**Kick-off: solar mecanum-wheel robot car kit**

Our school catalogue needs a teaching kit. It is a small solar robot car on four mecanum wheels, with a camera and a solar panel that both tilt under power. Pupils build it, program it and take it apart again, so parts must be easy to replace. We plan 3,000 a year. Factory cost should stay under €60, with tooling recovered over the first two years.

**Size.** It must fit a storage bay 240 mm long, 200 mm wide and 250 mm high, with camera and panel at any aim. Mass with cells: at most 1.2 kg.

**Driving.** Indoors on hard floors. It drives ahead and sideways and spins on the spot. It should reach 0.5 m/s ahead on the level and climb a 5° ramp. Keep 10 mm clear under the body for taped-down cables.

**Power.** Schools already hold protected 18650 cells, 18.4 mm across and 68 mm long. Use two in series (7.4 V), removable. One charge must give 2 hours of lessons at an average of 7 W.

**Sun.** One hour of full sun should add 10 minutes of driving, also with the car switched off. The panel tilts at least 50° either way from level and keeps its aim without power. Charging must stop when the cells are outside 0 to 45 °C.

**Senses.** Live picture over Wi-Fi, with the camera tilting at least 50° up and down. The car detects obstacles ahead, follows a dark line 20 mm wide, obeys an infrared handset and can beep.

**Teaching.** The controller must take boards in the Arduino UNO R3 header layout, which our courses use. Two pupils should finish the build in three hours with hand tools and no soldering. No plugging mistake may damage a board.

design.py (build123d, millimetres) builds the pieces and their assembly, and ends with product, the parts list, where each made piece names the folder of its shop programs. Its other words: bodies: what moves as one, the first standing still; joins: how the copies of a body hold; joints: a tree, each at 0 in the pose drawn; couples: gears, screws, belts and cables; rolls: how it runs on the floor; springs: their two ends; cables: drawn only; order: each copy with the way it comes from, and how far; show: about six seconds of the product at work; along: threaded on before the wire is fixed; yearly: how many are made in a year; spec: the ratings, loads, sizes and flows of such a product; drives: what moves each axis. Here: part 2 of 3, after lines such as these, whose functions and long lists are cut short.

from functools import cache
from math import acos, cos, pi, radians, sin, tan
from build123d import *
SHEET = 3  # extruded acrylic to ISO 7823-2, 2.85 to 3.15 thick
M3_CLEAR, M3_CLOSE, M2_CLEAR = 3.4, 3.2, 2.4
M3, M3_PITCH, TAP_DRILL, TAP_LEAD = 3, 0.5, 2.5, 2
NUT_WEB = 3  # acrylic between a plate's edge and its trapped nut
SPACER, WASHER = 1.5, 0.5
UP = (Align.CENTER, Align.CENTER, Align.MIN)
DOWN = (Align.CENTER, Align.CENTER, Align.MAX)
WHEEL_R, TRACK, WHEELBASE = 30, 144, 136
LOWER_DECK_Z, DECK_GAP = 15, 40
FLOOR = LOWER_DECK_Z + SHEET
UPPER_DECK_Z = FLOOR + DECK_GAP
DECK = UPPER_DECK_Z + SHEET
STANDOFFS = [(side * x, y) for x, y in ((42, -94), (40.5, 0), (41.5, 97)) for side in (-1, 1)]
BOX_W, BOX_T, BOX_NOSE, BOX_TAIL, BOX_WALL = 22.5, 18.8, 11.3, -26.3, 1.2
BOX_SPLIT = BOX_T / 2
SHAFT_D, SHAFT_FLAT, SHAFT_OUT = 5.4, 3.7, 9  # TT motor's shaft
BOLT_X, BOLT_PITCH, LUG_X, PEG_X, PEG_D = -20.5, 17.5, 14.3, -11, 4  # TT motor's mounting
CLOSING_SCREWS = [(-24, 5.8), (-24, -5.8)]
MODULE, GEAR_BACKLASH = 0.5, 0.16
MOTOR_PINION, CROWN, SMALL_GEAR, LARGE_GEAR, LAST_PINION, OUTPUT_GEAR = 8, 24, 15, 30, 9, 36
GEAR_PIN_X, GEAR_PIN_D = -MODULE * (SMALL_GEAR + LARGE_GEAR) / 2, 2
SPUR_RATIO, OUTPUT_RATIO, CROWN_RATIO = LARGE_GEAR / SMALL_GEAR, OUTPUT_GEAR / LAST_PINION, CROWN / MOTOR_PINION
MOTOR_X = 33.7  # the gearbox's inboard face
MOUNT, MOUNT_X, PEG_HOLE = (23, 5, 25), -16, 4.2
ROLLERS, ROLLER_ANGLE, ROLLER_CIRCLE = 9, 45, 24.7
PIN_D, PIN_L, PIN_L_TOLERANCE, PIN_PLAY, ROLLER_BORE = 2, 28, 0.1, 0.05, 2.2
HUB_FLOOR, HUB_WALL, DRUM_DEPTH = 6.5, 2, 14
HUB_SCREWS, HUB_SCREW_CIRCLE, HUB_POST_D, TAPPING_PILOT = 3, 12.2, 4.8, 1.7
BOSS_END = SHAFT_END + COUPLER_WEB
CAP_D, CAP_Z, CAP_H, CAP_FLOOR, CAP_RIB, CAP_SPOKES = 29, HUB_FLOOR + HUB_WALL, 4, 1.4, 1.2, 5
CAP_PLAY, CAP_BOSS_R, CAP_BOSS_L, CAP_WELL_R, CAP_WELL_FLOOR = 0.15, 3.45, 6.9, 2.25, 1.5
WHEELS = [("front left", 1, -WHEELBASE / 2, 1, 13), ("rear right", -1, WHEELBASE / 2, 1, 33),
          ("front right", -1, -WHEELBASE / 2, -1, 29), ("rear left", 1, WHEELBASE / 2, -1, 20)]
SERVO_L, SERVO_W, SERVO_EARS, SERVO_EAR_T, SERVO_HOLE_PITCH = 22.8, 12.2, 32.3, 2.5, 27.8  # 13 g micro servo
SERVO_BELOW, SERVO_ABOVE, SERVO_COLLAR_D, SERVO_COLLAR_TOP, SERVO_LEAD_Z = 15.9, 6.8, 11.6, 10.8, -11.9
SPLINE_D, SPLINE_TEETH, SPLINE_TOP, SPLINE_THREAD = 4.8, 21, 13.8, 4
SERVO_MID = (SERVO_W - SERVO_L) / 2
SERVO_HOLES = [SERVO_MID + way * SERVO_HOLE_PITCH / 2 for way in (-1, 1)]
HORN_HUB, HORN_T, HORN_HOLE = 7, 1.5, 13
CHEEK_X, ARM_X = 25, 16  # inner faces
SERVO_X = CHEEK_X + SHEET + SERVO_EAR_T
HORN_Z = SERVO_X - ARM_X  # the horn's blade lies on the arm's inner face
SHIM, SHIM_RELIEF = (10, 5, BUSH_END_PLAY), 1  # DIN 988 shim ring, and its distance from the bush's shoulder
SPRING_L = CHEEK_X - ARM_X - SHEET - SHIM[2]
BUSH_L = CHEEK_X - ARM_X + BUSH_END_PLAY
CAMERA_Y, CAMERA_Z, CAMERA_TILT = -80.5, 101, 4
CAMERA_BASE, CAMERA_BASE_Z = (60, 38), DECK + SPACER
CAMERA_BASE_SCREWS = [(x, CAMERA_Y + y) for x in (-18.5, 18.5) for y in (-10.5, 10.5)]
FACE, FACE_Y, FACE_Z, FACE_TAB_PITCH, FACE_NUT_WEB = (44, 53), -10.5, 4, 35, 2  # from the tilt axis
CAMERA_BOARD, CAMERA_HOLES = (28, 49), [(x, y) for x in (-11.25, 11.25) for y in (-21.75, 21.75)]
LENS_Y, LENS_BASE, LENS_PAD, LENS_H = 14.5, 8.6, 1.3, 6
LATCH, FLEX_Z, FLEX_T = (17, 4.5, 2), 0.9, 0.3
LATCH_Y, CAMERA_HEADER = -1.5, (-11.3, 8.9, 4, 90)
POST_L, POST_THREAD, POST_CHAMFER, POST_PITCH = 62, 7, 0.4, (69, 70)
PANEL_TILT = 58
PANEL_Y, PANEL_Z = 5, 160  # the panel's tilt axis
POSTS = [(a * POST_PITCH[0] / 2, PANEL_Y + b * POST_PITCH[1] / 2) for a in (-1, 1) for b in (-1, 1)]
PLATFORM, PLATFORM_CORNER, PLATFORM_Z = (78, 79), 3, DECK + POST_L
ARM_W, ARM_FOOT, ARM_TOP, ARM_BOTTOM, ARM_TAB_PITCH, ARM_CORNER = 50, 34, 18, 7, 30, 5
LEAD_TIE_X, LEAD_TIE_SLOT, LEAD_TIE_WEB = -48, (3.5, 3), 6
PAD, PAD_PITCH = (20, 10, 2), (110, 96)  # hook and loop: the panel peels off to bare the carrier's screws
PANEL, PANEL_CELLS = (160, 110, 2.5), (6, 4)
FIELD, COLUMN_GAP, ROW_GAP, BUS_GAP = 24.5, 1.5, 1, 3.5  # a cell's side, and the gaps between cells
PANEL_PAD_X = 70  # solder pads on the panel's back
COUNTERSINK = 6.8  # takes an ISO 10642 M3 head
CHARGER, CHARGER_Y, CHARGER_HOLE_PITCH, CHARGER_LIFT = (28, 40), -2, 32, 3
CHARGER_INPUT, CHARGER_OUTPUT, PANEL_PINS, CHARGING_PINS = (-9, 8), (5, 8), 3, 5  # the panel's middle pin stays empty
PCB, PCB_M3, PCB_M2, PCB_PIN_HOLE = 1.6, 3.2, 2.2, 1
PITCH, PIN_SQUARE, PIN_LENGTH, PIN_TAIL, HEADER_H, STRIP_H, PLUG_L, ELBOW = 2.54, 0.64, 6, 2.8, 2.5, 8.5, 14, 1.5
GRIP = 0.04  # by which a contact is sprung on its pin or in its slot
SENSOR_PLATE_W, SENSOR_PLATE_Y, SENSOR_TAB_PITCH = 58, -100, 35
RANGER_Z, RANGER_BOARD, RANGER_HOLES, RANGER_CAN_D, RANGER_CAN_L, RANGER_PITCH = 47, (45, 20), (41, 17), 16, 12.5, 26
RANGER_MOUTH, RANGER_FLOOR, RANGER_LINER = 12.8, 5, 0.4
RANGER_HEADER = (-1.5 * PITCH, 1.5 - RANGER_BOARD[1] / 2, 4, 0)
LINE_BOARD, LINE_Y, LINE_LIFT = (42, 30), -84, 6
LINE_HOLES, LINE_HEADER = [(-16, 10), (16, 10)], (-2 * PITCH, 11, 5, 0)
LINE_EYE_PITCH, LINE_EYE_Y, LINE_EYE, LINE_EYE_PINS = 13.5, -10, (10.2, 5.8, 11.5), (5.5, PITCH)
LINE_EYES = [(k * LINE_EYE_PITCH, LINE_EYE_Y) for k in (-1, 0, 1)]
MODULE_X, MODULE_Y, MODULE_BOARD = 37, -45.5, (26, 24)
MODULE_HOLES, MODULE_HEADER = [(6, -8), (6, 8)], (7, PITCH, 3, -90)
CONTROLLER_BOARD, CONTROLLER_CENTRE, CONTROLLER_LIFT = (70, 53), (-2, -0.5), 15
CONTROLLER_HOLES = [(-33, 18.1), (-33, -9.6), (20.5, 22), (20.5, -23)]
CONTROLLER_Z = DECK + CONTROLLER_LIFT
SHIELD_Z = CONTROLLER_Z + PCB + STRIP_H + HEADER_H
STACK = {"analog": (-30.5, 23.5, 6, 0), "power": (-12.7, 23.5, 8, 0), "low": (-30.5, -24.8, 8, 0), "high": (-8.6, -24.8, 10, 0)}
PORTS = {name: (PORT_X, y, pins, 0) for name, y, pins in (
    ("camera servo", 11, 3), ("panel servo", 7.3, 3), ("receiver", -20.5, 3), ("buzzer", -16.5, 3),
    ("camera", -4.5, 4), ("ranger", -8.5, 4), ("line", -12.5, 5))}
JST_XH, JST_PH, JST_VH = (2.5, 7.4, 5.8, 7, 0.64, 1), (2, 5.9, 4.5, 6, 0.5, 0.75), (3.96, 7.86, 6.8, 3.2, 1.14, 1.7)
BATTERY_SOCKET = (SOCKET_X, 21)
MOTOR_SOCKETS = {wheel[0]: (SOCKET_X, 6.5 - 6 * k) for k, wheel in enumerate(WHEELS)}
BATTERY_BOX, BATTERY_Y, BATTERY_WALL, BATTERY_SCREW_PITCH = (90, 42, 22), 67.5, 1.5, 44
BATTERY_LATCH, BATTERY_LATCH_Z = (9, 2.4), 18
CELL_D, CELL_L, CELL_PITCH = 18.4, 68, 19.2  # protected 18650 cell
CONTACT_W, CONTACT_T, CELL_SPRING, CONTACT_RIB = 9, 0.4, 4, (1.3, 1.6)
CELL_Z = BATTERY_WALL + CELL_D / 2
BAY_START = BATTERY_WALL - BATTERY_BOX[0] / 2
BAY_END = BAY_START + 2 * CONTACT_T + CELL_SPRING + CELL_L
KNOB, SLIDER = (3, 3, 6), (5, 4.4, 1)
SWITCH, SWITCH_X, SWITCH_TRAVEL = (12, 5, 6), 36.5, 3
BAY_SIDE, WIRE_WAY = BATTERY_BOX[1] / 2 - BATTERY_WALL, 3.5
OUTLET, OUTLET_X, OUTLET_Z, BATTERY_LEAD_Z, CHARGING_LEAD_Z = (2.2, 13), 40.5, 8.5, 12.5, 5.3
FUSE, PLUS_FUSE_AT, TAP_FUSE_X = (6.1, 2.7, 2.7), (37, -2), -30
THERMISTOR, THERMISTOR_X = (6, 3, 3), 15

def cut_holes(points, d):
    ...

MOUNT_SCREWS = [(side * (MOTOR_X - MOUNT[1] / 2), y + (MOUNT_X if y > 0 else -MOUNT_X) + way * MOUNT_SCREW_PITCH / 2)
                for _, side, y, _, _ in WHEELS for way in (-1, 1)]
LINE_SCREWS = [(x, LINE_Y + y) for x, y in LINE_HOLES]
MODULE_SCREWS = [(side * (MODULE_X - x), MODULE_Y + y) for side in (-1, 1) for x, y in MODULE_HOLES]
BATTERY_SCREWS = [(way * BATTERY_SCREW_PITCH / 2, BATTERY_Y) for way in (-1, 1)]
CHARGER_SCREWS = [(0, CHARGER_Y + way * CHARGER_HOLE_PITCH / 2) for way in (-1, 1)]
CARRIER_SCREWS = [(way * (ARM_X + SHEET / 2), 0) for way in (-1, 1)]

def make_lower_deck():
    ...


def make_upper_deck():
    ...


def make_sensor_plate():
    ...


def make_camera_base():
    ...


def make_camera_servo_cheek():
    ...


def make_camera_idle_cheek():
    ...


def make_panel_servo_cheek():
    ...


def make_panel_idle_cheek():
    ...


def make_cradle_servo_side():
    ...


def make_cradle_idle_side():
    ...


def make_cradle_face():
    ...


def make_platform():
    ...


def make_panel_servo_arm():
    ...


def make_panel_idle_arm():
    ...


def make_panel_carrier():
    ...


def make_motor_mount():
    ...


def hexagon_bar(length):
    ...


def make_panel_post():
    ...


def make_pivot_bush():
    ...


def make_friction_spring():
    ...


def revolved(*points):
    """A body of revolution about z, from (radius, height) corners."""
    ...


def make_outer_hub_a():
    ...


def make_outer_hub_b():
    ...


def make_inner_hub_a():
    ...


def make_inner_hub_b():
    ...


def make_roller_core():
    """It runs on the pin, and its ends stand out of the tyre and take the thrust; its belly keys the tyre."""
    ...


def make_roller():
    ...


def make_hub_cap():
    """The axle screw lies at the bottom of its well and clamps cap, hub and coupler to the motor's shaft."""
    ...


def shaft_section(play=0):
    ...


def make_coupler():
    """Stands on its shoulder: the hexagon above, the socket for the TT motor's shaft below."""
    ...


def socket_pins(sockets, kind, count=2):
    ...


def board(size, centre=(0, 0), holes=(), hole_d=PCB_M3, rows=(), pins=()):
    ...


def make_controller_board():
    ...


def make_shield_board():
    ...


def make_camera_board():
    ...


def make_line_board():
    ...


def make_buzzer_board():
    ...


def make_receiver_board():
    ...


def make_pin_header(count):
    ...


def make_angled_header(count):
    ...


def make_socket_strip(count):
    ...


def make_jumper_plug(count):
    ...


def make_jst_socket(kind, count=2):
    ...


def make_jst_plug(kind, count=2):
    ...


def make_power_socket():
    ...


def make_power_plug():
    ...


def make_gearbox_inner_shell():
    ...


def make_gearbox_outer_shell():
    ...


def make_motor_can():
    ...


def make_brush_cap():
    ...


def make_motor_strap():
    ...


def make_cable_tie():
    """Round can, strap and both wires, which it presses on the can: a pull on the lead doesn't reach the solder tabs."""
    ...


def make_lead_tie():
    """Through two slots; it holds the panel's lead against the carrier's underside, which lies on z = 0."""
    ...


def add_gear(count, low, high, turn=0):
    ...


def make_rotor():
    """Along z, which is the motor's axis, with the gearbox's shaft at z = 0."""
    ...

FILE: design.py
def make_crown_gear():
    with BuildPart() as gear:
        with Locations((0, 0, 5.1)):
            Cylinder(MODULE * CROWN / 2 + 0.7, 1.7, align=UP)
        with BuildSketch(Plane.XY.offset(6.8)):
            with PolarLocations(MODULE * CROWN / 2, CROWN):
                Rectangle(1.2, 0.5)
        extrude(amount=0.9, taper=10)
        add_gear(SMALL_GEAR, 6.8, 11.9, 0.5)
        Hole(GEAR_PIN_D / 2 + 0.04)
    return gear.part


def make_second_gear():
    with BuildPart() as gear:
        add_gear(LARGE_GEAR, 8.3, 10.3)
        add_gear(SMALL_GEAR, 10.3, 14.2)
        Hole(2.04)
    return gear.part


def make_third_gear():
    with BuildPart() as gear:
        add_gear(LARGE_GEAR, 12.1, 14)
        add_gear(LAST_PINION, 14, BOX_T - BOX_WALL - 0.1, 0.5)
        Hole(GEAR_PIN_D / 2 + 0.04)
    return gear.part


def make_output_shaft():
    with BuildPart() as shaft:
        for start in (-SHAFT_OUT, BOX_T):
            extrude(Pos(0, 0, start) * shaft_section(), amount=SHAFT_OUT)
        Cylinder(SHAFT_D / 2, 8.2, align=UP)
        Cylinder(2, BOX_T, align=UP)
        with Locations((0, 0, BOX_T)):
            Cylinder(SHAFT_D / 2, 4, align=DOWN)
        with Locations((0, 0, BOX_WALL + 0.1)):
            Cylinder(3.5, 1.5, align=UP)  # thrust collar
        add_gear(OUTPUT_GEAR, 14.4, BOX_T - BOX_WALL - 0.1)
        with Locations((0, 0, BOX_T + SHAFT_OUT)):
            Cylinder(TAPPING_PILOT / 2, SHAFT_OUT, align=DOWN, mode=Mode.SUBTRACT)
    return shaft.part


# ================================================================ bought: servo, sensors, panel and battery
def make_servo_case():
    with BuildPart() as case:
        with Locations((SERVO_MID, 0, -SERVO_BELOW)):
            Box(SERVO_L, SERVO_W, SERVO_BELOW + SERVO_ABOVE, align=UP)
        fillet(case.edges().filter_by(Axis.Z), 0.6)
        with BuildSketch(Plane.XY.offset(4 - SERVO_BELOW)):  # seam of the bottom cover
            with Locations((SERVO_MID, 0)):
                Rectangle(SERVO_L + 1, SERVO_W + 1)
                Rectangle(SERVO_L - 0.5, SERVO_W - 0.5, mode=Mode.SUBTRACT)
        extrude(amount=0.25, mode=Mode.SUBTRACT)
        with BuildSketch():
            with Locations((SERVO_MID, 0)):
                RectangleRounded(SERVO_EARS, SERVO_W, 1)
            cut_holes([(x, 0) for x in SERVO_HOLES], 2)
        extrude(amount=SERVO_EAR_T)
        Cylinder(SERVO_COLLAR_D / 2, SERVO_COLLAR_TOP, align=UP)
        with Locations((-SERVO_COLLAR_D / 2 - 0.8, 0)):
            Cylinder(2.8, SERVO_COLLAR_TOP, align=UP)
        with Locations((0, 0, SERVO_ABOVE)):
            Cylinder(SPLINE_D / 2 + 0.04, SERVO_COLLAR_TOP, align=UP, mode=Mode.SUBTRACT)
    return case.part


def spline_section():
    corners = [(SPLINE_D / 2 - 0.25 * (k % 2), pi * k / SPLINE_TEETH) for k in range(2 * SPLINE_TEETH)]
    with BuildSketch() as spline:
        Polygon(*[(r * cos(a), r * sin(a)) for r, a in corners], align=None)
    return spline.sketch


def make_servo_output():
    with BuildPart() as output:
        with Locations((0, 0, SERVO_ABOVE)):
            Cylinder(SPLINE_D / 2, SERVO_COLLAR_TOP - SERVO_ABOVE, align=UP)
        extrude(Pos(0, 0, SERVO_COLLAR_TOP) * spline_section(), amount=SPLINE_TOP - SERVO_COLLAR_TOP)
        with Locations((0, 0, SPLINE_TOP)):
            Cylinder(1, SPLINE_THREAD, align=DOWN, mode=Mode.SUBTRACT)
    return output.part


def make_servo_horn():
    with BuildPart() as horn:
        with BuildSketch(Plane.XY.offset(HORN_Z)):
            SlotOverall(2 * HORN_HOLE + 6, 5)
            Circle(HORN_HUB / 2)
            cut_holes([(way * HORN_HOLE, 0) for way in (-1, 1)], PCB_M2)
            cut_holes([(way * x, 0) for way in (-1, 1) for x in (HORN_HOLE - 3.5, HORN_HOLE - 7)], 1)
        extrude(amount=HORN_T)
        with Locations((0, 0, HORN_Z)):
            Cylinder(HORN_HUB / 2, HORN_Z - SERVO_COLLAR_TOP - 0.5, align=DOWN)
        extrude(Pos(0, 0, SPLINE_TOP) * spline_section(), amount=SERVO_COLLAR_TOP - SPLINE_TOP, mode=Mode.SUBTRACT)
        Hole(PCB_M2 / 2)
    return horn.part


def make_ranger_board():
    """HC-SR04 pattern; its front lies on z = 0 and the header points back."""
    with BuildPart() as ranger:
        with BuildSketch():
            RectangleRounded(*RANGER_BOARD, 1)
            with GridLocations(*RANGER_HOLES, 2, 2):
                Circle(PCB_M2 / 2, mode=Mode.SUBTRACT)
        extrude(amount=-PCB)
        with Locations((0, 2, -PCB)), GridLocations(13, 0, 3, 1):
            Box(4, 9, 1.6, align=DOWN)
        with Locations(Location((-RANGER_HEADER[0], RANGER_HEADER[1], -PCB), (0, 180, 0))):
            add(make_pin_header(RANGER_HEADER[2]))
    return ranger.part


def make_ranger_can():
    r, mouth = RANGER_CAN_D / 2, RANGER_MOUTH / 2
    with BuildPart() as can:
        add(revolved((0, 0), (r, 0), (r, RANGER_CAN_L - 0.5), (r - 0.5, RANGER_CAN_L), (mouth, RANGER_CAN_L),
                     (mouth, RANGER_FLOOR), (1, RANGER_FLOOR), (3.6, 7.6), (3.3, 7.9), (0, 6)))
    return can.part


def make_ranger_liner():
    r, top = RANGER_MOUTH / 2, RANGER_CAN_L - RANGER_FLOOR - 0.5
    with BuildPart() as liner:
        add(revolved((2, 0), (r, 0), (r, top), (r - RANGER_LINER, top), (r - RANGER_LINER, RANGER_LINER), (2, RANGER_LINER)))
    return liner.part


def make_lens_module():
    with BuildPart() as lens:
        Box(LENS_BASE - 2, LENS_BASE, LENS_PAD, align=UP)  # adhesive pad
        with Locations((0, 0, LENS_PAD)):
            Box(LENS_BASE, LENS_BASE, 2, align=UP)
        Cylinder(3.2, LENS_H, align=UP)
        with Locations((0, 0, LENS_PAD)):
            Cylinder(3.9, 3.3, align=UP)
        with Locations((0, 0, LENS_H)):
            Cone(0.8, 2, 0.8, align=DOWN, mode=Mode.SUBTRACT)
    return lens.part


def make_flex_tail():
    with BuildPart() as tail:
        with BuildSketch(Plane.XY.offset(FLEX_Z)):
            with Locations((0, LATCH_Y)):
                Rectangle(7, LENS_Y - LENS_BASE / 2 - LATCH_Y, align=(Align.CENTER, Align.MIN))
                Rectangle(12.5, 3, align=(Align.CENTER, Align.MIN))
        extrude(amount=FLEX_T)
    return tail.part


def make_flex_latch():
    with BuildPart() as latch:
        Box(*LATCH, align=UP)
        with Locations((0, 0, FLEX_Z)):
            Box(12.5, LATCH[1], FLEX_T, align=(Align.CENTER, Align.MIN, Align.MIN), mode=Mode.SUBTRACT)
        with Locations((0, LATCH[1] / 2, LATCH[2])):
            Box(14, 2.4, 0.4, align=DOWN, mode=Mode.SUBTRACT)
    return latch.part


def make_line_eye():
    with BuildPart() as eye:
        Box(*LINE_EYE, align=DOWN)
        with GridLocations(*LINE_EYE_PINS, 2, 2):
            Box(0.5, 0.5, PIN_TAIL, align=UP)
        with Locations((0, 0, -LINE_EYE[2])), GridLocations(4.4, 0, 2, 1):
            Cylinder(1.6, 0.8, align=UP, mode=Mode.SUBTRACT)
    return eye.part


def make_charger_board():
    with BuildPart() as charger:
        add(board(CHARGER, holes=[(x, y - CHARGER_Y) for x, y in CHARGER_SCREWS],
                  pins=socket_pins([CHARGER_OUTPUT], JST_XH, CHARGING_PINS)))
        with Locations(*socket_pins([CHARGER_INPUT], JST_PH, PANEL_PINS)):
            Hole(JST_PH[5] / 2)
        with Locations((-6, -5, PCB)):
            Box(7, 7, 4, align=UP)  # choke
        with Locations((5, -3, PCB), (6, -10, PCB)):
            Box(5, 4, 1.6, align=UP)  # charge controller and blocking diode
    return charger.part


def cell_fields():
    columns, inner = PANEL_CELLS[0], (FIELD + ROW_GAP) / 2
    return [((k - (columns - 1) / 2) * (FIELD + COLUMN_GAP), way * y)
            for k in range(columns) for way in (-1, 1) for y in (inner, inner + FIELD + BUS_GAP)]


def make_solar_cell():
    with BuildPart() as cell:
        Box(FIELD, FIELD, 0.3, align=DOWN)
    return cell.part


def make_solar_panel():
    with BuildPart() as panel:
        Box(*PANEL, align=UP)
        fillet(panel.edges().filter_by(Axis.Z), 1)
        with Locations(*[(x, y, PANEL[2]) for x, y in cell_fields()]):
            add(make_solar_cell(), mode=Mode.SUBTRACT)
        with GridLocations(2 * PANEL_PAD_X, 0, 2, 1):
            Cylinder(2.5, 0.5, align=DOWN)
    return panel.part


def block(*size):
    with BuildPart() as piece:
        Box(*size, align=UP)
    return piece.part


def make_battery_case():
    length, width, height = BATTERY_BOX[0], BATTERY_BOX[1], BATTERY_BOX[2] - BATTERY_WALL
    screws = [(x, 0) for x, _ in BATTERY_SCREWS]
    with BuildPart() as case:
        with BuildSketch():
            RectangleRounded(length, width, 2)
        extrude(amount=height)
        with Locations((0, 0, BATTERY_WALL)):
            Box(length - 2 * BATTERY_WALL, width - 2 * BATTERY_WALL, height, align=UP, mode=Mode.SUBTRACT)
        with Locations((BAY_END + BATTERY_WALL / 2, 0)):
            Box(BATTERY_WALL, 2 * (BAY_SIDE - WIRE_WAY), height - 2, align=UP)  # the switch lies behind this wall
            with Locations((0, 0, CELL_Z - WIRE_WAY)), GridLocations(0, CELL_PITCH, 1, 2):
                Box(BATTERY_WALL, WIRE_WAY, height, align=UP, mode=Mode.SUBTRACT)  # wires reach the terminals' backs
        with Locations(*screws):
            Cylinder(4, 2.5, align=UP)
        for x, way, span, middles in ((BAY_START, 1, CELL_PITCH + CONTACT_W, [0]), (BAY_END, -1, CONTACT_W, [-CELL_PITCH / 2, CELL_PITCH / 2])):
            for y in middles:  # slotted ribs grip the edges of the contacts
                with Locations((x + way * CONTACT_RIB[0] / 2, y)), GridLocations(0, span, 1, 2):
                    Box(*CONTACT_RIB, CELL_Z + CONTACT_W / 2, align=UP)
                with Locations((x + way * (CONTACT_T - GRIP) / 2, y, CELL_Z)):
                    Box(CONTACT_T - GRIP, span - GRIP, CONTACT_W, mode=Mode.SUBTRACT)
        with Locations(*[(x, y, 2.5) for x, y in screws]):
            CounterSinkHole(M3_CLEAR / 2, COUNTERSINK / 2, counter_sink_angle=90)
        with Locations((0, 0, BATTERY_LATCH_Z)), GridLocations(length, 0, 2, 1):
            Box(2 * BATTERY_WALL, *BATTERY_LATCH, mode=Mode.SUBTRACT)
        with Locations((SWITCH_X, width / 2 - BATTERY_WALL, CELL_Z)):
            Box(*SWITCH, align=(Align.CENTER, Align.MAX, Align.CENTER))
            Box(KNOB[0] + SWITCH_TRAVEL, KNOB[2], KNOB[1] + 0.1, mode=Mode.SUBTRACT)
            with Locations((0, (SLIDER[2] - KNOB[2]) / 2)):
                Box(SLIDER[0] + SWITCH_TRAVEL, SLIDER[2] + 0.06, SLIDER[1] + 0.1, mode=Mode.SUBTRACT)
        with BuildSketch(Plane.XZ.offset(BAY_SIDE)):  # both leads leave here
            with Locations((OUTLET_X, OUTLET_Z)):
                SlotOverall(OUTLET[1], OUTLET[0], rotation=90)
        extrude(amount=BATTERY_WALL, mode=Mode.SUBTRACT)
    return case.part


def make_switch_knob():
    with BuildPart() as knob:
        Box(*KNOB, align=UP)
        Box(*SLIDER, align=UP)
    return knob.part


def make_battery_lid():
    length, width, height = BATTERY_BOX
    hook = BATTERY_LATCH_Z - BATTERY_LATCH[1] / 2
    with BuildPart() as lid:
        with BuildSketch(Plane.XY.offset(height)):
            RectangleRounded(length, width, 2)
        extrude(amount=-BATTERY_WALL)
        fillet(lid.faces().sort_by(Axis.Z)[-1].edges(), 1.2)
        x, top = -BAY_START, height - BATTERY_WALL
        with BuildSketch(Plane.XZ):
            Polygon((x - 1, top), (x - 1, hook), (x, hook), (x + 0.5, hook + 1.8), (x + 0.5, hook + BATTERY_LATCH[1]),
                    (x, hook + BATTERY_LATCH[1]), (x, top), align=None)
            mirror(about=Plane.YZ)
        extrude(amount=BATTERY_LATCH[0] / 2 - 0.3, both=True)
    return lid.part


def make_cell():
    with BuildPart() as cell:
        Cylinder(CELL_D / 2, CELL_L - 1.2, align=UP)
        chamfer(cell.edges().filter_by(GeomType.CIRCLE), 0.4)
        Cylinder(3.3, CELL_L, align=UP)
    return cell.part


# ================================================================ bought: fasteners
PAN_HEADS = {1.8: (3.4, 1.2), 2: (4, 1.6), 2.2: (4.2, 1.8), 3: (5.6, 2.4)}  # ISO 7045 and ISO 7049
NUTS = {2: (4, 1.6), 3: (5.5, 2.4)}  # ISO 4032


@cache
def make_screw(d, length, pointed=False):
    head, high = PAN_HEADS[d]
    tip = (0.2, 0.8 * d) if pointed else (0.38 * d, 0.12 * d)
    with BuildPart() as screw:
        with BuildSketch(Plane.XZ):
            with BuildLine():
                Polyline((0.29 * head, high), (0, high), (0, -length), (tip[0], -length), (d / 2, tip[1] - length), (d / 2, 0),
                         (head / 2, 0), (head / 2, 0.45 * high))
                RadiusArc((head / 2, 0.45 * high), (0.29 * head, high), -high)
            make_face()
        revolve()
        with Locations((0, 0, high)), PolarLocations(0, 2, 0, 180):
            Box(d, d / 4, 0.55 * high, align=DOWN, mode=Mode.SUBTRACT)
    return screw.part


def make_countersunk_screw(length):
    with BuildPart() as screw:  # ISO 10642 M3
        add(revolved((0, 0), (0, -length), (1.15, -length), (1.5, 0.35 - length), (1.5, -1.86), (3.36, 0)))
        with BuildSketch():
            RegularPolygon(1, 6, major_radius=False)
        extrude(amount=-1.2, mode=Mode.SUBTRACT)
    return screw.part


def make_button_screw(length):
    with BuildPart() as screw:  # ISO 7380 M3
        add(revolved((0, 1.65), (0, -length), (1.15, -length), (1.5, 0.35 - length), (1.5, 0), (2.85, 0), (2.85, 0.25), (2.2, 1.1), (1.3, 1.65)))
        with BuildSketch(Plane.XY.offset(1.65)):
            RegularPolygon(1, 6, major_radius=False)
        extrude(amount=-1.1, mode=Mode.SUBTRACT)
    return screw.part


@cache
def make_nut(d, nylon=0):
    flats, high = NUTS[d]
    with BuildPart() as nut:
        with BuildSketch():
            RegularPolygon(flats / 2, 6, major_radius=False)
        extrude(amount=high)
        if nylon:
            with Locations((0, 0, high)):
                Cone(2.6, 2.2, nylon, align=UP)
        Hole(d / 2)
    return nut.part


def sleeve(outside, bore, length):
    with BuildPart() as piece:
        Cylinder(outside / 2, length, align=UP)
        if bore:
            Hole(bore / 2)
    return piece.part


def make_standoff(length):
    with BuildPart() as standoff:
        add(hexagon_bar(length))
        with Locations((0, 0, 0), (0, 0, length - POST_THREAD)):
            Cylinder(M3 / 2, POST_THREAD, align=UP, mode=Mode.SUBTRACT)
    return standoff.part


def make_roller_pin():
    with BuildPart() as pin:
        Cylinder(PIN_D / 2, PIN_L, align=UP)
        chamfer(pin.edges().filter_by(GeomType.CIRCLE), 0.2)
    return pin.part


# ================================================================ places
X, Y, Z = Vector(1, 0, 0), Vector(0, 1, 0), Vector(0, 0, 1)
FLIP = Rot(180, 0, 0)


def facing(point, z_dir, x_dir):
    return Plane(point, x_dir=x_dir, z_dir=z_dir).location


def above(points, z):
    return [Pos(x, y, z) for x, y in points]


def below(points, z):
    return [Pos(x, y, z) * FLIP for x, y in points]


def on_row(row, z=PCB):
    return Pos(row[0], row[1], z) * Rot(0, 0, row[3])


def under_row(row):
    return on_row(row, 0) * FLIP


MOTORS = [facing((side * MOTOR_X, y, WHEEL_R), side * X, Y * (y / abs(y))) for _, side, y, _, _ in WHEELS]
HUBS = [facing((side * TRACK / 2, y, WHEEL_R), side * X, Z) * Rot(0, 0, turn) for _, side, y, _, turn in WHEELS]
SHAFT_TURNS = [turn + 90 * side * y / abs(y) for _, side, y, _, turn in WHEELS]
ROLLER_PLACES = [hub * Rot(0, 0, 360 * k / ROLLERS) * Pos(ROLLER_CIRCLE, 0, 0) * Rot(-wheel[3] * ROLLER_ANGLE, 0, 0)
                 for hub, wheel in zip(HUBS, WHEELS) for k in range(ROLLERS)]
CAMERA_AXIS, PANEL_AXIS = Pos(0, CAMERA_Y, CAMERA_Z), Pos(0, PANEL_Y, PANEL_Z)
CRADLE, CARRIAGE = CAMERA_AXIS * Rot(CAMERA_TILT, 0, 0), PANEL_AXIS * Rot(PANEL_TILT, 0, 0)
AXES = [CAMERA_AXIS, PANEL_AXIS]
SERVO = facing((SERVO_X, 0, 0), -X, Z)
SERVOS, HORNS = [axis * SERVO for axis in AXES], [CRADLE * SERVO, CARRIAGE * SERVO * Rot(0, 0, 90)]
FACE_PLACE = CRADLE * facing((0, FACE_Y, FACE_Z), -Y, X)
CAMERA_PLACE = FACE_PLACE * Pos(0, 0, -PCB)
PANEL_PLACE = CARRIAGE * Pos(0, 0, ARM_TOP + SHEET + PAD[2])
RANGER_PLACE = facing((0, SENSOR_PLATE_Y, RANGER_Z), -Y, X)
RANGER_SCREWS = [(way * RANGER_HOLES[0] / 2, way * RANGER_HOLES[1] / 2) for way in (-1, 1)]
LINE_PLACE = Pos(0, LINE_Y, FLOOR + LINE_LIFT)
MODULES = [Pos(side * MODULE_X, MODULE_Y, DECK + SPACER) * Rot(0, 0, 90 + 90 * side) for side in (-1, 1)]
CONTROLLER_PLACE, SHIELD_PLACE = Pos(0, 0, CONTROLLER_Z), Pos(0, 0, SHIELD_Z)
CHARGER_PLACE = Pos(0, CHARGER_Y, PLATFORM_Z + SHEET + CHARGER_LIFT)
PANEL_SOCKET, CHARGING_SOCKET = [CHARGER_PLACE * Pos(*at, PCB) for at in (CHARGER_INPUT, CHARGER_OUTPUT)]
BATTERY_PLACE = Pos(0, BATTERY_Y, DECK)
FUSES = [BATTERY_PLACE * Pos(*PLUS_FUSE_AT, BATTERY_WALL) * Rot(0, 0, -90), BATTERY_PLACE * Pos(TAP_FUSE_X, FUSE[1] / 2 - BAY_SIDE, BATTERY_WALL)]
THERMISTOR_PLACE = BATTERY_PLACE * Pos(THERMISTOR_X, BAY_SIDE - THERMISTOR[1] / 2, BATTERY_WALL)
CHEEK_FEET = [(side * (CHEEK_X + SHEET / 2), y, z) for y, z in ((CAMERA_Y, CAMERA_BASE_Z), (PANEL_Y, PLATFORM_Z)) for side in (1, -1)]
UPRIGHT, SIDEWAYS = Pos(0, 0, HEADER_H), Pos(0, ELBOW + PITCH, PITCH / 2) * Rot(-90, 0, 0)
SHIELD_PLUGS = {name: SHIELD_PLACE * on_row(row) * UPRIGHT for name, row in PORTS.items()}
FAR_PLUGS = {"buzzer": MODULES[0] * on_row(MODULE_HEADER) * SIDEWAYS, "receiver": MODULES[1] * on_row(MODULE_HEADER) * SIDEWAYS,
             "camera": CAMERA_PLACE * under_row(CAMERA_HEADER) * UPRIGHT,
             "ranger": RANGER_PLACE * Pos(0, 0, -PCB) * under_row(RANGER_HEADER) * UPRIGHT,
             "line": LINE_PLACE * on_row(LINE_HEADER) * SIDEWAYS}
POWER_PLACE = SHIELD_PLACE * Pos(*BATTERY_SOCKET, PCB)
MOTOR_PLUG_PLACES = [SHIELD_PLACE * p for p in above(MOTOR_SOCKETS.values(), PCB)]


def side_plate(x):
    return facing((x, 0, 0), X, Y)


def geared(ratio, x=0):
    """Where a gear stands in each gearbox, turned as the wheel requires."""
    return [motor * Pos(x, 0, 0) * Rot(0, 0, ratio * turn) for motor, turn in zip(MOTORS, SHAFT_TURNS)]


def copies(piece, places):
    return [place * piece for place in places]


def plugs(count):
    return [place for group in (SHIELD_PLUGS, FAR_PLUGS) for name, place in group.items() if PORTS[name][2] == count]


if __name__ == "__main__":
    m3x8, m3x10, m2x8, m3_nut, m2_nut = make_screw(3, 8), make_screw(3, 10), make_screw(2, 8), make_nut(3), make_nut(2)
    countersunk, locknut, washer, spacer = make_countersunk_screw(10), make_nut(3, 1.6), sleeve(7, 3.2, WASHER), sleeve(6, 3.2, SPACER)
    bolts = [motor * Pos(BOLT_X, way * BOLT_PITCH / 2, 0) for motor in MOTORS for way in (-1, 1)]
    pivots = [axis * facing((-CHEEK_X, 0, 0), X, Y) for axis in AXES]
    ears = [servo * Pos(x, 0, 0) for servo in SERVOS for x in SERVO_HOLES]
    horn_ends = [horn * Pos(way * HORN_HOLE, 0, HORN_Z) for horn in HORNS for way in (-1, 1)]
    cradle_joints = [FACE_PLACE * Pos(x, 0, 0) for x, _ in CARRIER_SCREWS[::-1]]
    arm_joints = [CARRIAGE * Pos(x, 0, ARM_TOP) for x, _ in CARRIER_SCREWS[::-1]]
    bay = [BATTERY_PLACE * facing((x + way * CONTACT_T, -way * CELL_PITCH / 2, CELL_Z), way * X, Y) for x, way in ((BAY_START, 1), (BAY_END, -1))]
    total = OUTPUT_RATIO * SPUR_RATIO ** 2
    assembly = Compound(children=[
        Pos(0, 0, LOWER_DECK_Z) * make_lower_deck(),  # Lower deck-1
        Pos(0, 0, UPPER_DECK_Z) * make_upper_deck(),  # Upper deck-1
        *copies(make_standoff(DECK_GAP), above(STANDOFFS, FLOOR)),  # Deck standoff
        *copies(m3x8, below(STANDOFFS, LOWER_DECK_Z) + above(STANDOFFS, DECK)),  # Deck screw
        *copies(make_motor_mount(), [Pos(side * (MOTOR_X - MOUNT[1] / 2), y + MOUNT_X * y / abs(y), FLOOR) * Rot(0, 0, 90 * y / abs(y)) for _, side, y, _, _ in WHEELS]),  # Motor mount
        *copies(washer, below(MOUNT_SCREWS, LOWER_DECK_Z)),  # Mount spring washer
        *copies(m3x8, below(MOUNT_SCREWS, LOWER_DECK_Z - WASHER)),  # Mount screw
        *copies(make_screw(3, 30), [bolt * Pos(0, 0, BOX_T) for bolt in bolts]),  # Motor bolt
        *copies(locknut, [bolt * Pos(0, 0, -MOUNT[1]) * FLIP for bolt in bolts]),  # Motor locknut
        *copies(make_gearbox_inner_shell(), MOTORS),  # Gearbox inner shell
        *copies(make_gearbox_outer_shell(), MOTORS),  # Gearbox outer shell
        *copies(make_screw(1.8, 13), [motor * p for motor in MOTORS for p in above(CLOSING_SCREWS, BOX_T - 1.2)]),  # Gearbox screw
        *copies(make_motor_can(), MOTORS),  # Motor can
        *copies(make_brush_cap(), MOTORS),  # Motor brush cap
        *copies(make_motor_strap(), MOTORS),  # Motor strap
        *copies(make_cable_tie(), [motor * Pos(0, 0, BOX_SPLIT) * Rot(90 - 90 * w[1] * w[2] / abs(w[2]), 0, 0) * Pos(0, 0, -BOX_SPLIT) for motor, w in zip(MOTORS, WHEELS)]),  # Cable tie
        *copies(sleeve(GEAR_PIN_D, 0, BOX_T - 1), [motor * Pos(GEAR_PIN_X, 0, 0.5) for motor in MOTORS]),  # Gear pin
        *copies(make_rotor(), [motor * facing((0, 0, BOX_SPLIT), X, -Z) * Rot(0, 0, total * CROWN_RATIO * turn) for motor, turn in zip(MOTORS, SHAFT_TURNS)]),  # Motor rotor
        *copies(make_crown_gear(), geared(-total, GEAR_PIN_X)),  # Crown gear
        *copies(make_second_gear(), geared(OUTPUT_RATIO * SPUR_RATIO)),  # Second gear
        *copies(make_third_gear(), geared(-OUTPUT_RATIO, GEAR_PIN_X)),  # Third gear
        *copies(make_output_shaft(), geared(1)),  # Output shaft
        *copies(make_coupler(), [hub * Pos(0, 0, BOSS_END) for hub in HUBS]),  # Coupler
        *copies(make_outer_hub_a(), HUBS[:2]),  # Outer hub A
        *copies(make_outer_hub_b(), HUBS[2:]),  # Outer hub B
        *copies(make_inner_hub_a(), [hub * FLIP for hub in HUBS[:2]]),  # Inner hub A
        *copies(make_inner_hub_b(), [hub * FLIP for hub in HUBS[2:]]),  # Inner hub B
        *copies(make_screw(2.2, 8, True), [hub * FLIP * p * Pos(0, 0, HUB_WALL) for hub in HUBS for p in PolarLocations(HUB_SCREW_CIRCLE, HUB_SCREWS).local_locations]),  # Hub screw
        *copies(make_screw(2.2, 20, True), [hub * Pos(0, 0, CAP_Z - CAP_BOSS_L + CAP_WELL_FLOOR) for hub in HUBS]),  # Axle screw
        *copies(make_hub_cap(), [hub * Pos(0, 0, CAP_Z) for hub in HUBS]),  # Hub cap
        *copies(make_roller_pin(), [place * Pos(0, 0, -PIN_L / 2) for place in ROLLER_PLACES]),  # Roller pin
        *copies(make_roller_core(), ROLLER_PLACES),  # Roller core
        *copies(make_roller(), ROLLER_PLACES),  # Roller
        facing((0, SENSOR_PLATE_Y, FLOOR), -Y, X) * make_sensor_plate(),  # Sensor plate-1
        RANGER_PLACE * make_ranger_board(),  # Ranger board-1

        *copies(make_ranger_can(), [RANGER_PLACE * Pos(way * RANGER_PITCH / 2, 0, 0) for way in (-1, 1)]),  # Ranger can
        *copies(make_ranger_liner(), [RANGER_PLACE * Pos(way * RANGER_PITCH / 2, 0, RANGER_FLOOR) for way in (-1, 1)]),  # Ranger liner
        *copies(m2x8, [RANGER_PLACE * p for p in above(RANGER_SCREWS, SHEET)]),  # Ranger screw
        *copies(m2_nut, [RANGER_PLACE * p for p in below(RANGER_SCREWS, -PCB)]),  # Ranger nut
        LINE_PLACE * make_line_board(),  # Line sensor board-1
        *copies(make_line_eye(), [LINE_PLACE * p for p in above(LINE_EYES, 0)]),  # Line eye
        LINE_PLACE * on_row(LINE_HEADER) * make_angled_header(5),  # Line header-1
        *copies(sleeve(5, 3.2, LINE_LIFT), above(LINE_SCREWS, FLOOR)),  # Line spacer
        *copies(make_screw(3, 16), below(LINE_SCREWS, LOWER_DECK_Z)),  # Line screw
        *copies(locknut, above(LINE_SCREWS, FLOOR + LINE_LIFT + PCB)),  # Line locknut
        MODULES[0] * make_buzzer_board(),  # Buzzer board-1
        MODULES[1] * make_receiver_board(),  # Receiver board-1
        *copies(make_angled_header(3), [module * on_row(MODULE_HEADER) for module in MODULES]),  # Module header
        *copies(spacer, above(MODULE_SCREWS, DECK)),  # Module spacer
        *copies(m3x10, above(MODULE_SCREWS, DECK + SPACER + PCB)),  # Module screw
        *copies(m3_nut, below(MODULE_SCREWS, UPPER_DECK_Z)),  # Module nut
        *copies(make_standoff(CONTROLLER_LIFT), above(CONTROLLER_HOLES, DECK)),  # Controller standoff
        *copies(m3x8, below(CONTROLLER_HOLES, UPPER_DECK_Z) + above(CONTROLLER_HOLES, CONTROLLER_Z + PCB)),  # Controller screw
        CONTROLLER_PLACE * make_controller_board(),  # Controller board-1
        CONTROLLER_PLACE * on_row(STACK["analog"]) * make_socket_strip(6),  # Socket strip 6-1
        *copies(make_socket_strip(8), [CONTROLLER_PLACE * on_row(STACK[name]) for name in ("power", "low")]),  # Socket strip 8
        CONTROLLER_PLACE * on_row(STACK["high"]) * make_socket_strip(10),  # Socket strip 10-1
        SHIELD_PLACE * make_shield_board(),  # Motor driver shield-1
        SHIELD_PLACE * under_row(STACK["analog"]) * make_pin_header(6),  # Stack header 6-1
        *copies(make_pin_header(8), [SHIELD_PLACE * under_row(STACK[name]) for name in ("power", "low")]),  # Stack header 8
        SHIELD_PLACE * under_row(STACK["high"]) * make_pin_header(10),  # Stack header 10-1
        *copies(make_pin_header(3), [SHIELD_PLACE * on_row(row) for row in PORTS.values() if row[2] == 3]),  # Pin header 3
        *copies(make_pin_header(4), [SHIELD_PLACE * on_row(PORTS["camera"]), SHIELD_PLACE * on_row(PORTS["ranger"]), CAMERA_PLACE * under_row(CAMERA_HEADER)]),  # Pin header 4
        SHIELD_PLACE * on_row(PORTS["line"]) * make_pin_header(5),  # Pin header 5-1
        *copies(make_jumper_plug(3), plugs(3)),  # Plug 3
        *copies(make_jumper_plug(4), plugs(4)),  # Plug 4
        *copies(make_jumper_plug(5), plugs(5)),  # Plug 5
        POWER_PLACE * make_power_socket(),  # Power socket-1
        POWER_PLACE * make_power_plug(),  # Power plug-1
        *copies(make_jst_socket(JST_PH), MOTOR_PLUG_PLACES),  # Motor socket
        *copies(make_jst_plug(JST_PH), MOTOR_PLUG_PLACES),  # Motor plug
        BATTERY_PLACE * make_battery_case(),  # Battery case-1
        BATTERY_PLACE * make_battery_lid(),  # Battery lid-1
        BATTERY_PLACE * facing((SWITCH_X - SWITCH_TRAVEL / 2, BATTERY_BOX[1] / 2 - BATTERY_WALL - KNOB[2] / 2, CELL_Z), Y, X) * make_switch_knob(),  # Power switch knob-1
        BATTERY_PLACE * facing((BAY_START, 0, CELL_Z), X, Y) * block(CELL_PITCH + CONTACT_W, CONTACT_W, CONTACT_T),  # Battery bridge contact-1
        *copies(block(CONTACT_W, CONTACT_W, CONTACT_T), [BATTERY_PLACE * facing((BAY_END, way * CELL_PITCH / 2, CELL_Z), -X, Y) for way in (-1, 1)]),  # Battery terminal
        *copies(sleeve(7, 5.8, CELL_SPRING), bay),  # Battery contact coil
        *copies(make_cell(), [place * Pos(0, 0, CELL_SPRING) for place in bay]),  # Battery cell 3.7 V 2.6 Ah
        *copies(block(*FUSE), FUSES),  # Charging fuse
        THERMISTOR_PLACE * block(*THERMISTOR),  # Cell thermistor-1
        *copies(countersunk, above(BATTERY_SCREWS, DECK + 2.46)),  # Battery box screw
        *copies(m3_nut, below(BATTERY_SCREWS, UPPER_DECK_Z)),  # Battery box nut
        Pos(0, CAMERA_Y, CAMERA_BASE_Z) * make_camera_base(),  # Camera base-1
        *copies(spacer, above(CAMERA_BASE_SCREWS, DECK)),  # Camera base spacer
        *copies(make_screw(3, 12), above(CAMERA_BASE_SCREWS, CAMERA_BASE_Z + SHEET)),  # Camera base screw
        *copies(locknut, below(CAMERA_BASE_SCREWS, UPPER_DECK_Z)),  # Camera base nut
        CAMERA_AXIS * side_plate(CHEEK_X) * make_camera_servo_cheek(),  # Camera servo cheek-1
        CAMERA_AXIS * side_plate(-CHEEK_X - SHEET) * make_camera_idle_cheek(),  # Camera idle cheek-1
        PANEL_AXIS * side_plate(CHEEK_X) * make_panel_servo_cheek(),  # Panel servo cheek-1
        PANEL_AXIS * side_plate(-CHEEK_X - SHEET) * make_panel_idle_cheek(),  # Panel idle cheek-1
        *copies(m3x10, [Pos(*foot) * FLIP for foot in CHEEK_FEET]),  # Cheek screw
        *copies(m3_nut, [Pos(*foot) * Pos(0, 0, SHEET + NUT_WEB) for foot in CHEEK_FEET]),  # Cheek nut
        *copies(make_servo_case(), SERVOS),  # Servo case
        *copies(make_servo_output(), HORNS),  # Servo output
        *copies(make_servo_horn(), HORNS),  # Servo horn
        *copies(make_screw(2, 5), [horn * Pos(0, 0, HORN_Z + HORN_T) for horn in HORNS]),  # Spline screw
        *copies(m2x8, [end * Pos(0, 0, -SHEET) * FLIP for end in horn_ends]),  # Horn screw
        *copies(m2_nut, [end * Pos(0, 0, HORN_T) for end in horn_ends]),  # Horn nut
        *copies(m2x8, [ear * Pos(0, 0, SERVO_EAR_T + SHEET) for ear in ears]),  # Servo screw
        *copies(m2_nut, [ear * FLIP for ear in ears]),  # Servo nut
        *copies(make_pivot_bush(), pivots),  # Pivot bush
        pivots[1] * make_friction_spring(),  # Friction spring-1
        *copies(sleeve(*SHIM), [pivots[1] * Pos(0, 0, z) for z in (SPRING_L, BUSH_L - SHIM[2])]),  # Friction shim
        *copies(make_screw(3, 18), [pivot * Pos(0, 0, -SHEET) * FLIP for pivot in pivots]),  # Pivot screw
        *copies(washer, [pivot * Pos(0, 0, BUSH_L) for pivot in pivots]),  # Pivot washer
        *copies(locknut, [pivot * Pos(0, 0, BUSH_L + WASHER) for pivot in pivots]),  # Pivot locknut
        CRADLE * side_plate(ARM_X) * make_cradle_servo_side(),  # Cradle servo side-1
        CRADLE * side_plate(-ARM_X - SHEET) * make_cradle_idle_side(),  # Cradle idle side-1
        FACE_PLACE * make_cradle_face(),  # Cradle face-1
        *copies(m3x8, [joint * Pos(0, 0, SHEET) for joint in cradle_joints]),  # Cradle screw
        *copies(m3_nut, [joint * Pos(0, 0, -FACE_NUT_WEB) * FLIP for joint in cradle_joints]),  # Cradle nut
        CAMERA_PLACE * make_camera_board(),  # Camera board-1
        FACE_PLACE * Pos(0, LENS_Y, 0) * make_lens_module(),  # Camera lens module-1
        FACE_PLACE * make_flex_tail(),  # Camera flex tail-1
        FACE_PLACE * Pos(0, LATCH_Y, 0) * make_flex_latch(),  # Flex connector-1
        *copies(m2x8, [FACE_PLACE * p for p in above(CAMERA_HOLES, SHEET)]),  # Camera screw
        *copies(m2_nut, [CAMERA_PLACE * p for p in below(CAMERA_HOLES, 0)]),  # Camera nut
        *copies(make_panel_post(), above(POSTS, DECK)),  # Panel post
        *copies(m3x8, below(POSTS, UPPER_DECK_Z) + above(POSTS, PLATFORM_Z + SHEET)),  # Post screw
        Pos(0, PANEL_Y, PLATFORM_Z) * make_platform(),  # Platform-1
        CHARGER_PLACE * make_charger_board(),  # Solar charger-1
        PANEL_SOCKET * make_jst_socket(JST_PH, PANEL_PINS),  # Charger socket-1
        PANEL_SOCKET * make_jst_plug(JST_PH, PANEL_PINS),  # Panel plug-1
        CHARGING_SOCKET * make_jst_socket(JST_XH, CHARGING_PINS),  # Charging socket-1
        CHARGING_SOCKET * make_jst_plug(JST_XH, CHARGING_PINS),  # Charging plug-1
        *copies(sleeve(6, 3.2, CHARGER_LIFT), above(CHARGER_SCREWS, PLATFORM_Z + SHEET)),  # Charger spacer
        *copies(make_screw(3, 12), above(CHARGER_SCREWS, PLATFORM_Z + SHEET + CHARGER_LIFT + PCB)),  # Charger screw
        *copies(m3_nut, below(CHARGER_SCREWS, PLATFORM_Z)),  # Charger nut
        CARRIAGE * side_plate(ARM_X) * make_panel_servo_arm(),  # Panel servo arm-1
        CARRIAGE * side_plate(-ARM_X - SHEET) * make_panel_idle_arm(),  # Panel idle arm-1
        CARRIAGE * Pos(0, 0, ARM_TOP) * make_panel_carrier(),  # Panel carrier-1
        *copies(make_button_screw(12), [joint * Pos(0, 0, SHEET) for joint in arm_joints]),  # Carrier screw
        *copies(locknut, [joint * Pos(0, 0, -NUT_WEB) * FLIP for joint in arm_joints]),  # Carrier nut
        CARRIAGE * Pos(LEAD_TIE_X, 0, ARM_TOP) * make_lead_tie(),  # Panel lead tie-1
        *copies(block(*PAD), [CARRIAGE * Pos(0, 0, ARM_TOP + SHEET) * p for p in GridLocations(*PAD_PITCH, 2, 2).local_locations]),  # Panel pad
        PANEL_PLACE * make_solar_panel(),  # Solar panel-1
        *copies(make_solar_cell(), [PANEL_PLACE * p for p in above(cell_fields(), PANEL[2])]),  # Solar cell
    ])


# ================================================================ product
def named(piece, *numbers):
    return [f"{piece}-{n}" for n in numbers]


def run(piece, count, first=1):
    return named(piece, *range(first, first + count))


def spot(place, x=0, y=0, z=0):
    return [round(v, 3) for v in (place * Pos(x, y, z)).position]


def heading(place, x=0, y=0, z=1):
    return [round(v, 5) for v in (place * Pos(x, y, z)).position - place.position]


def made(name, material, finish, **more):
    return {name: {"folder": name.lower().replace(" ", "_"), "material": material, "finish": finish, **more}}


def bought(name, what, material, finish, grams, **more):
    return {name: {"bought": what, "material": material, "finish": finish, "grams": grams, **more}}


def standard(what, *names):
    return {name: {"bought": what, "finish": "white plastic" if "nylon" in what else "chrome"} for name in names}


def tapped(d, pitch, *spans):
    return [{"male": False, "d": d, "pitch": pitch, "from": [0, 0, a], "to": [0, 0, b]} for a, b in spans]


def tapped_ends(length):
    return tapped(3, 0.5, (0, POST_THREAD), (length, length - POST_THREAD))


BLACK, YELLOW, BLUE, WHITE, BOARD = "#141416 plastic", "#fbb917 plastic", "#1770c8 plastic", "white plastic", "#1b1d20 plastic"
GEAR_MOTOR = "TT gear motor with 1:48 gearbox, brushed, 3-6 V, 200 rpm, 0.08 N m, 100 nF across its tabs"
SERVO_UNIT = "hobby servo micro 13 g, metal gears, potentiometer feedback, 4.8 V, 0.18 N m"
RANGER_UNIT = "ultrasonic ranging module HC-SR04P, 5 V"
BATTERY_UNIT = "battery holder with switch 2 x 18650, 90 x 42 x 22, 7.4 V"
PANEL_UNIT = "small solar panel 6 V 2.5 W, 160 x 110 x 2.5"
CHARGER_UNIT = "solar step-up charger module for 2 lithium cells, 8.4 V 0.25 A, IP2326, with blocking diode, balancing and thermistor input"
CAMERA_UNIT = "camera module OV2640 with 24-pin flex tail"
PLATES = ["Lower deck", "Upper deck", "Sensor plate", "Camera base", "Camera servo cheek", "Camera idle cheek", "Cradle face",
          "Cradle servo side", "Cradle idle side", "Platform", "Panel servo cheek", "Panel idle cheek", "Panel servo arm",
          "Panel idle arm", "Panel carrier"]
BOARDS = ["Controller board", "Motor driver shield", "Camera board", "Line sensor board", "Buzzer board", "Receiver board"]
MOTOR_PARTS = [("Gearbox inner shell", "ABS", "#ead432 plastic", 3.5), ("Gearbox outer shell", "ABS", "#ead432 plastic", 3.2),
               ("Motor can", "steel", "zinc steel", 10), ("Motor brush cap", "PA6", BLACK, 1.3), ("Motor strap", "PVC", "clear", 0.5),
               ("Gear pin", "steel", "steel", 0.4), ("Motor rotor", "copper and steel", "copper", 6),
               ("Crown gear", "acetal (POM)", WHITE, 0.6), ("Second gear", "acetal (POM)", WHITE, 0.6),
               ("Third gear", "acetal (POM)", WHITE, 0.6), ("Output shaft", "acetal (POM)", WHITE, 1.7)]
GEAR_TRAIN = [("Third gear", -OUTPUT_RATIO, GEAR_PIN_X), ("Second gear", -SPUR_RATIO, 0), ("Crown gear", -SPUR_RATIO, GEAR_PIN_X)]

pieces = {}
for entry in [
    *[made(name, "acrylic", BLACK) for name in PLATES],
    *[made(name, "FR4", BOARD) for name in BOARDS],
    *[made(f"{half} hub {hand}", "ABS", YELLOW) for half in ("Outer", "Inner") for hand in "AB"],
    made("Roller", "TPU", "#232325 plastic"),
    made("Roller core", "acetal (POM)", BLACK),
    made("Hub cap", "ABS", BLACK),
    made("Coupler", "acetal (POM)", WHITE),
    made("Motor mount", "aluminium 6061-T6", "aluminium"),
    made("Panel post", "brass C360", "brass"),
    made("Pivot bush", "brass C360", "brass"),
    made("Friction spring", "stainless steel 304", "steel"),
    bought("Friction shim", "shim ring 5 x 10 x 0.5, steel, DIN 988", "steel", "steel", 0.23),
    *[bought(name, GEAR_MOTOR, *rest) for name, *rest in MOTOR_PARTS],
    bought("Gearbox screw", GEAR_MOTOR, "steel", "chrome", 0.3),
    *[bought(name, "cable tie 2.5 x 100", "PA6", WHITE, 0.2, flexible=True) for name in ("Cable tie", "Panel lead tie")],
    bought("Servo case", SERVO_UNIT, "PC", "#2f62d8 plastic", 12.3),
    bought("Servo output", SERVO_UNIT, "brass", "brass", 0.7, threads=tapped(2, 0.4, (SPLINE_TOP, SPLINE_TOP - SPLINE_THREAD))),
    bought("Servo horn", "double horn for a 4.8 mm, 21-tooth spline, hub 7 x 4.7 high, M2 holes 26 apart", "acetal (POM)", WHITE, 0.4),
    bought("Ranger board", RANGER_UNIT, "FR4", BOARD, 4.5),
    bought("Ranger can", RANGER_UNIT, "aluminium", "aluminium", 2),
    bought("Ranger liner", RANGER_UNIT, "PC", BLACK, 0.2),
    bought("Line eye", "reflective optical sensor TCRT5000L (long legs) on a spacer", "PC", BLACK, 0.5),
    bought("Camera lens module", CAMERA_UNIT, "PC", BLACK, 0.6),
    bought("Camera flex tail", CAMERA_UNIT, "polyimide", "#d9781c plastic", 0.1, flexible=True),
    bought("Flex connector", "FPC connector, 24 pins at 0.5 mm", "PA6", "#ece6d8 plastic", 0.2),
    bought("Solar panel", PANEL_UNIT, "fibreglass and epoxy", "#2b2c30 plastic", 67),
    bought("Solar cell", PANEL_UNIT, "silicon", "#3a3c43 paint", 0.4),
    bought("Panel pad", "self-adhesive hook-and-loop pad 20 x 10, 2 thick when closed", "fabric", "dark grey plastic", 0.2),
    bought("Solar charger", CHARGER_UNIT, "FR4", BOARD, 5),
    bought("Charger socket", CHARGER_UNIT, "PA6", WHITE, 0.3),
    bought("Charging socket", CHARGER_UNIT, "PA6", WHITE, 0.6),
    bought("Charging fuse", "sub-miniature fuse 1 A with leads, 6.1 x 2.7 x 2.7", "ceramic", WHITE, 0.15),
    bought("Cell thermistor", "NTC thermistor 100 k with leads, potted, 6 x 3 x 3", "epoxy", BLACK, 0.1),
    bought("Battery case", BATTERY_UNIT, "ABS", "#1f1f22 plastic", 16),
    bought("Power switch knob", BATTERY_UNIT, "ABS", BLACK, 0.1),
    bought("Battery bridge contact", BATTERY_UNIT, "steel", "nickel", 0.8),
    bought("Battery terminal", BATTERY_UNIT, "steel", "nickel", 0.3),
    bought("Battery contact coil", BATTERY_UNIT, "spring steel", "nickel", 0.3),
    bought("Battery lid", "snap-on lid of the 2 x 18650 holder", "ABS", "#1f1f22 plastic", 6),
    bought("Battery cell 3.7 V 2.6 Ah", "lithium-ion cell 18650, 3.7 V 2.6 Ah, with protection circuit and PTC thermistor", "steel", "#2d6fbe plastic", 45),
    *[bought(f"Socket strip {n}", f"blue socket strip, {n} ways at 2.54 mm", "PBT", BLUE, 0.08 * n) for n in (6, 8, 10)],
    *[bought(f"Stack header {n}", f"blue pin strip, {n} ways at 2.54 mm, upright", "PBT", BLUE, 0.06 * n) for n in (6, 8, 10)],
    *[bought(f"Pin header {n}", f"blue pin strip, {n} ways at 2.54 mm, upright", "PBT", BLUE, 0.06 * n) for n in (3, 4, 5)],
    *[bought(name, f"blue pin strip, {n} ways at 2.54 mm, angled", "PBT", BLUE, 0.07 * n) for name, n in (("Module header", 3), ("Line header", 5))],
    *[bought(f"Plug {n}", f"crimp plug 1x{n}, 2.54 mm pitch", "PBT", BLACK, 0.12 * n) for n in (3, 4, 5)],
    bought("Power socket", "JST VH socket, 2 pins, 10 A", "PA6", BLACK, 0.6),
    bought("Power plug", "JST VH plug, 2 pins, 10 A", "PA6", BLACK, 0.8),
    bought("Panel plug", "JST PH plug, 3 pins, 2 A", "PA6", WHITE, 0.15),
    bought("Charging plug", "JST XH plug, 5 pins, 3 A", "PA6", WHITE, 0.5),
    bought("Motor socket", "JST PH socket, 2 pins, 2 A", "PA6", WHITE, 0.2),
    bought("Motor plug", "JST PH plug, 2 pins, 2 A", "PA6", WHITE, 0.1),
    bought("Deck standoff", "hexagon standoff M3 x 40, female-female, 4.7 across flats, brass", "brass", "brass", 5.7, threads=tapped_ends(DECK_GAP)),
    bought("Controller standoff", "hexagon standoff M3 x 15, female-female, 4.7 across flats, brass", "brass", "brass", 1.7, threads=tapped_ends(CONTROLLER_LIFT)),
    bought("Line spacer", "spacer sleeve 5 x 3.2 x 6, brass", "brass", "brass", 0.6),
    *[bought(name, "spacer sleeve 6 x 3.2 x 1.5, nylon", "PA6", BLACK, 0.04) for name in ("Module spacer", "Camera base spacer")],
    bought("Charger spacer", "round spacer M3 x 3, bore 3.2, outside 6, nylon", "PA6", WHITE, 0.07),
    standard("ISO7045 M3x8", "Deck screw", "Mount screw", "Controller screw", "Cradle screw", "Post screw"),
    standard("ISO7045 M3x10", "Module screw", "Cheek screw"),
    standard("ISO7045 M3x12", "Camera base screw", "Charger screw"),
    standard("ISO7045 M3x16", "Line screw"),
    standard("ISO7045 M3x18", "Pivot screw"),
    standard("ISO7045 M3x30", "Motor bolt"),
    standard("ISO7045 M2x8", "Ranger screw", "Servo screw", "Horn screw", "Camera screw"),
    standard("ISO7045 M2x5", "Spline screw"),
    standard("ISO10642 M3x10", "Battery box screw"),
    standard("ISO7380 M3x12", "Carrier screw"),
    standard("TAPPING 2.2x8", "Hub screw"),
    standard("TAPPING 2.2x20", "Axle screw"),
    standard("ISO4032 M3", "Module nut", "Battery box nut", "Cheek nut", "Cradle nut", "Charger nut"),
    standard("ISO4032 M2", "Ranger nut", "Servo nut", "Horn nut", "Camera nut"),
    standard("ISO10511 M3", "Motor locknut", "Line locknut", "Pivot locknut", "Camera base nut", "Carrier nut"),
    standard("DIN137 M3", "Mount spring washer"),
    standard("ISO7089 M3", "Pivot washer"),
    # Its ends hold the roller at its angle, so its length is ordered closer than the standard gives it.
    bought("Roller pin", f"dowel pin {PIN_D} x {PIN_L} to ISO 2338, length +-{PIN_L_TOLERANCE}", "steel", "chrome", 0.69),
]:
    pieces.update(entry)
pieces["Motor strap"]["flexible"] = True


def put(names, way=(0, 0, 1), travel=40):
    return {"put": [names] if isinstance(names, str) else names, "from": list(way), "travel": travel}


def back(way):
    return [-v for v in way]


ABOVE, BELOW, LEFT, RIGHT, FRONT, REAR = (0, 0, 1), (0, 0, -1), (1, 0, 0), (-1, 0, 0), (0, -1, 0), (0, 1, 0)
bodies, joints, couples, drives, joins = {"chassis": ["Lower deck-1"]}, [], [], [], []
motor_steps, wheel_steps, tyres = [], [], []
for n, ((name, side, y, hand, _), motor, hub) in enumerate(zip(WHEELS, MOTORS, HUBS), 1):
    wheel, out, first = f"{name} wheel", (side, 0, 0), ROLLERS * (n - 1) + 1
    outer, inner = [f"{half} hub {'A' if hand > 0 else 'B'}-{(n - 1) % 2 + 1}" for half in ("Outer", "Inner")]
    pins, rollers, screws = run("Roller pin", ROLLERS, first), run("Roller", ROLLERS, first), run("Hub screw", HUB_SCREWS, HUB_SCREWS * (n - 1) + 1)
    bodies[wheel] = [f"Output shaft-{n}", f"Coupler-{n}", outer, inner, f"Axle screw-{n}", f"Hub cap-{n}", *screws, *pins]
    joints.append({"name": wheel, "type": "hinge", "on": "chassis", "moves": wheel, "at": spot(hub), "axis": LEFT})
    # The peak is the torque at stall and the speed that without load, both at 6 V.
    drives.append({"joint": wheel, "by": [f"Motor can-{n}", f"Motor rotor-{n}"], "rated": 0.02, "peak": 0.08, "speed": 1200, "brake": False})
    joins += [[f"Cable tie-{n}", f"Motor can-{n}", "tie"]]
    tyres.append([wheel, *rollers])
    driver, driver_copy = wheel, f"Output shaft-{n}"
    for part, ratio, x in [*GEAR_TRAIN, ("Motor rotor", -CROWN_RATIO, None)]:
        gear = f"{name} {part.lower()}"
        at, axis = (spot(motor, z=BOX_SPLIT), heading(motor, side, 0, 0)) if x is None else (spot(motor, x), LEFT)
        bodies[gear] = [f"{part}-{n}"]
        joints.append({"name": gear, "type": "hinge", "on": "chassis", "moves": gear, "at": at, "axis": axis})
        couples.append({"follows": gear, "drive": driver, "ratio": ratio, "between": [f"{part}-{n}", driver_copy], "unit": True})
        driver, driver_copy = gear, f"{part}-{n}"
    loading = [{"put": [outer]}]  # it lies face down; each roller rests in its pocket, within reach of the inner hub's funnel
    for k, (pin, roller, core, place) in enumerate(zip(pins, rollers, run("Roller core", ROLLERS, first), ROLLER_PLACES[first - 1:]), 1):
        body = f"{name} roller {k}"
        bodies[body] = [roller, core]
        joins.append([roller, core, "overmould"])
        joints.append({"name": body, "type": "hinge", "on": wheel, "moves": body, "at": spot(place), "axis": heading(place)})
        loading += [{"group": body, "steps": [{"put": [core]}, put(roller, heading(place))]},
                    put(pin, back(heading(place))), put(f"@{body}", back(heading(place)))]
    motor_steps += [
        {"group": f"{name} drive", "steps": [
            {"put": [f"{part[0]}-{n}" for part in MOTOR_PARTS] + run("Gearbox screw", 2, 2 * n - 1)},
            {"put": [f"Cable tie-{n}"], "in_place": "tied"}, put(f"Motor mount-{n}", back(out)),
            put(run("Motor bolt", 2, 2 * n - 1), out), put(run("Motor locknut", 2, 2 * n - 1), back(out))]},
        put(f"@{name} drive"), put(run("Mount spring washer", 2, 2 * n - 1), BELOW), put(run("Mount screw", 2, 2 * n - 1), BELOW)]
    wheel_steps += [
        {"group": wheel, "steps": [*loading, put(inner, back(out)), put(screws, back(out))]},
        put(f"Coupler-{n}", out), put(f"@{wheel}", out), put(f"Hub cap-{n}", out), put(f"Axle screw-{n}", out)]
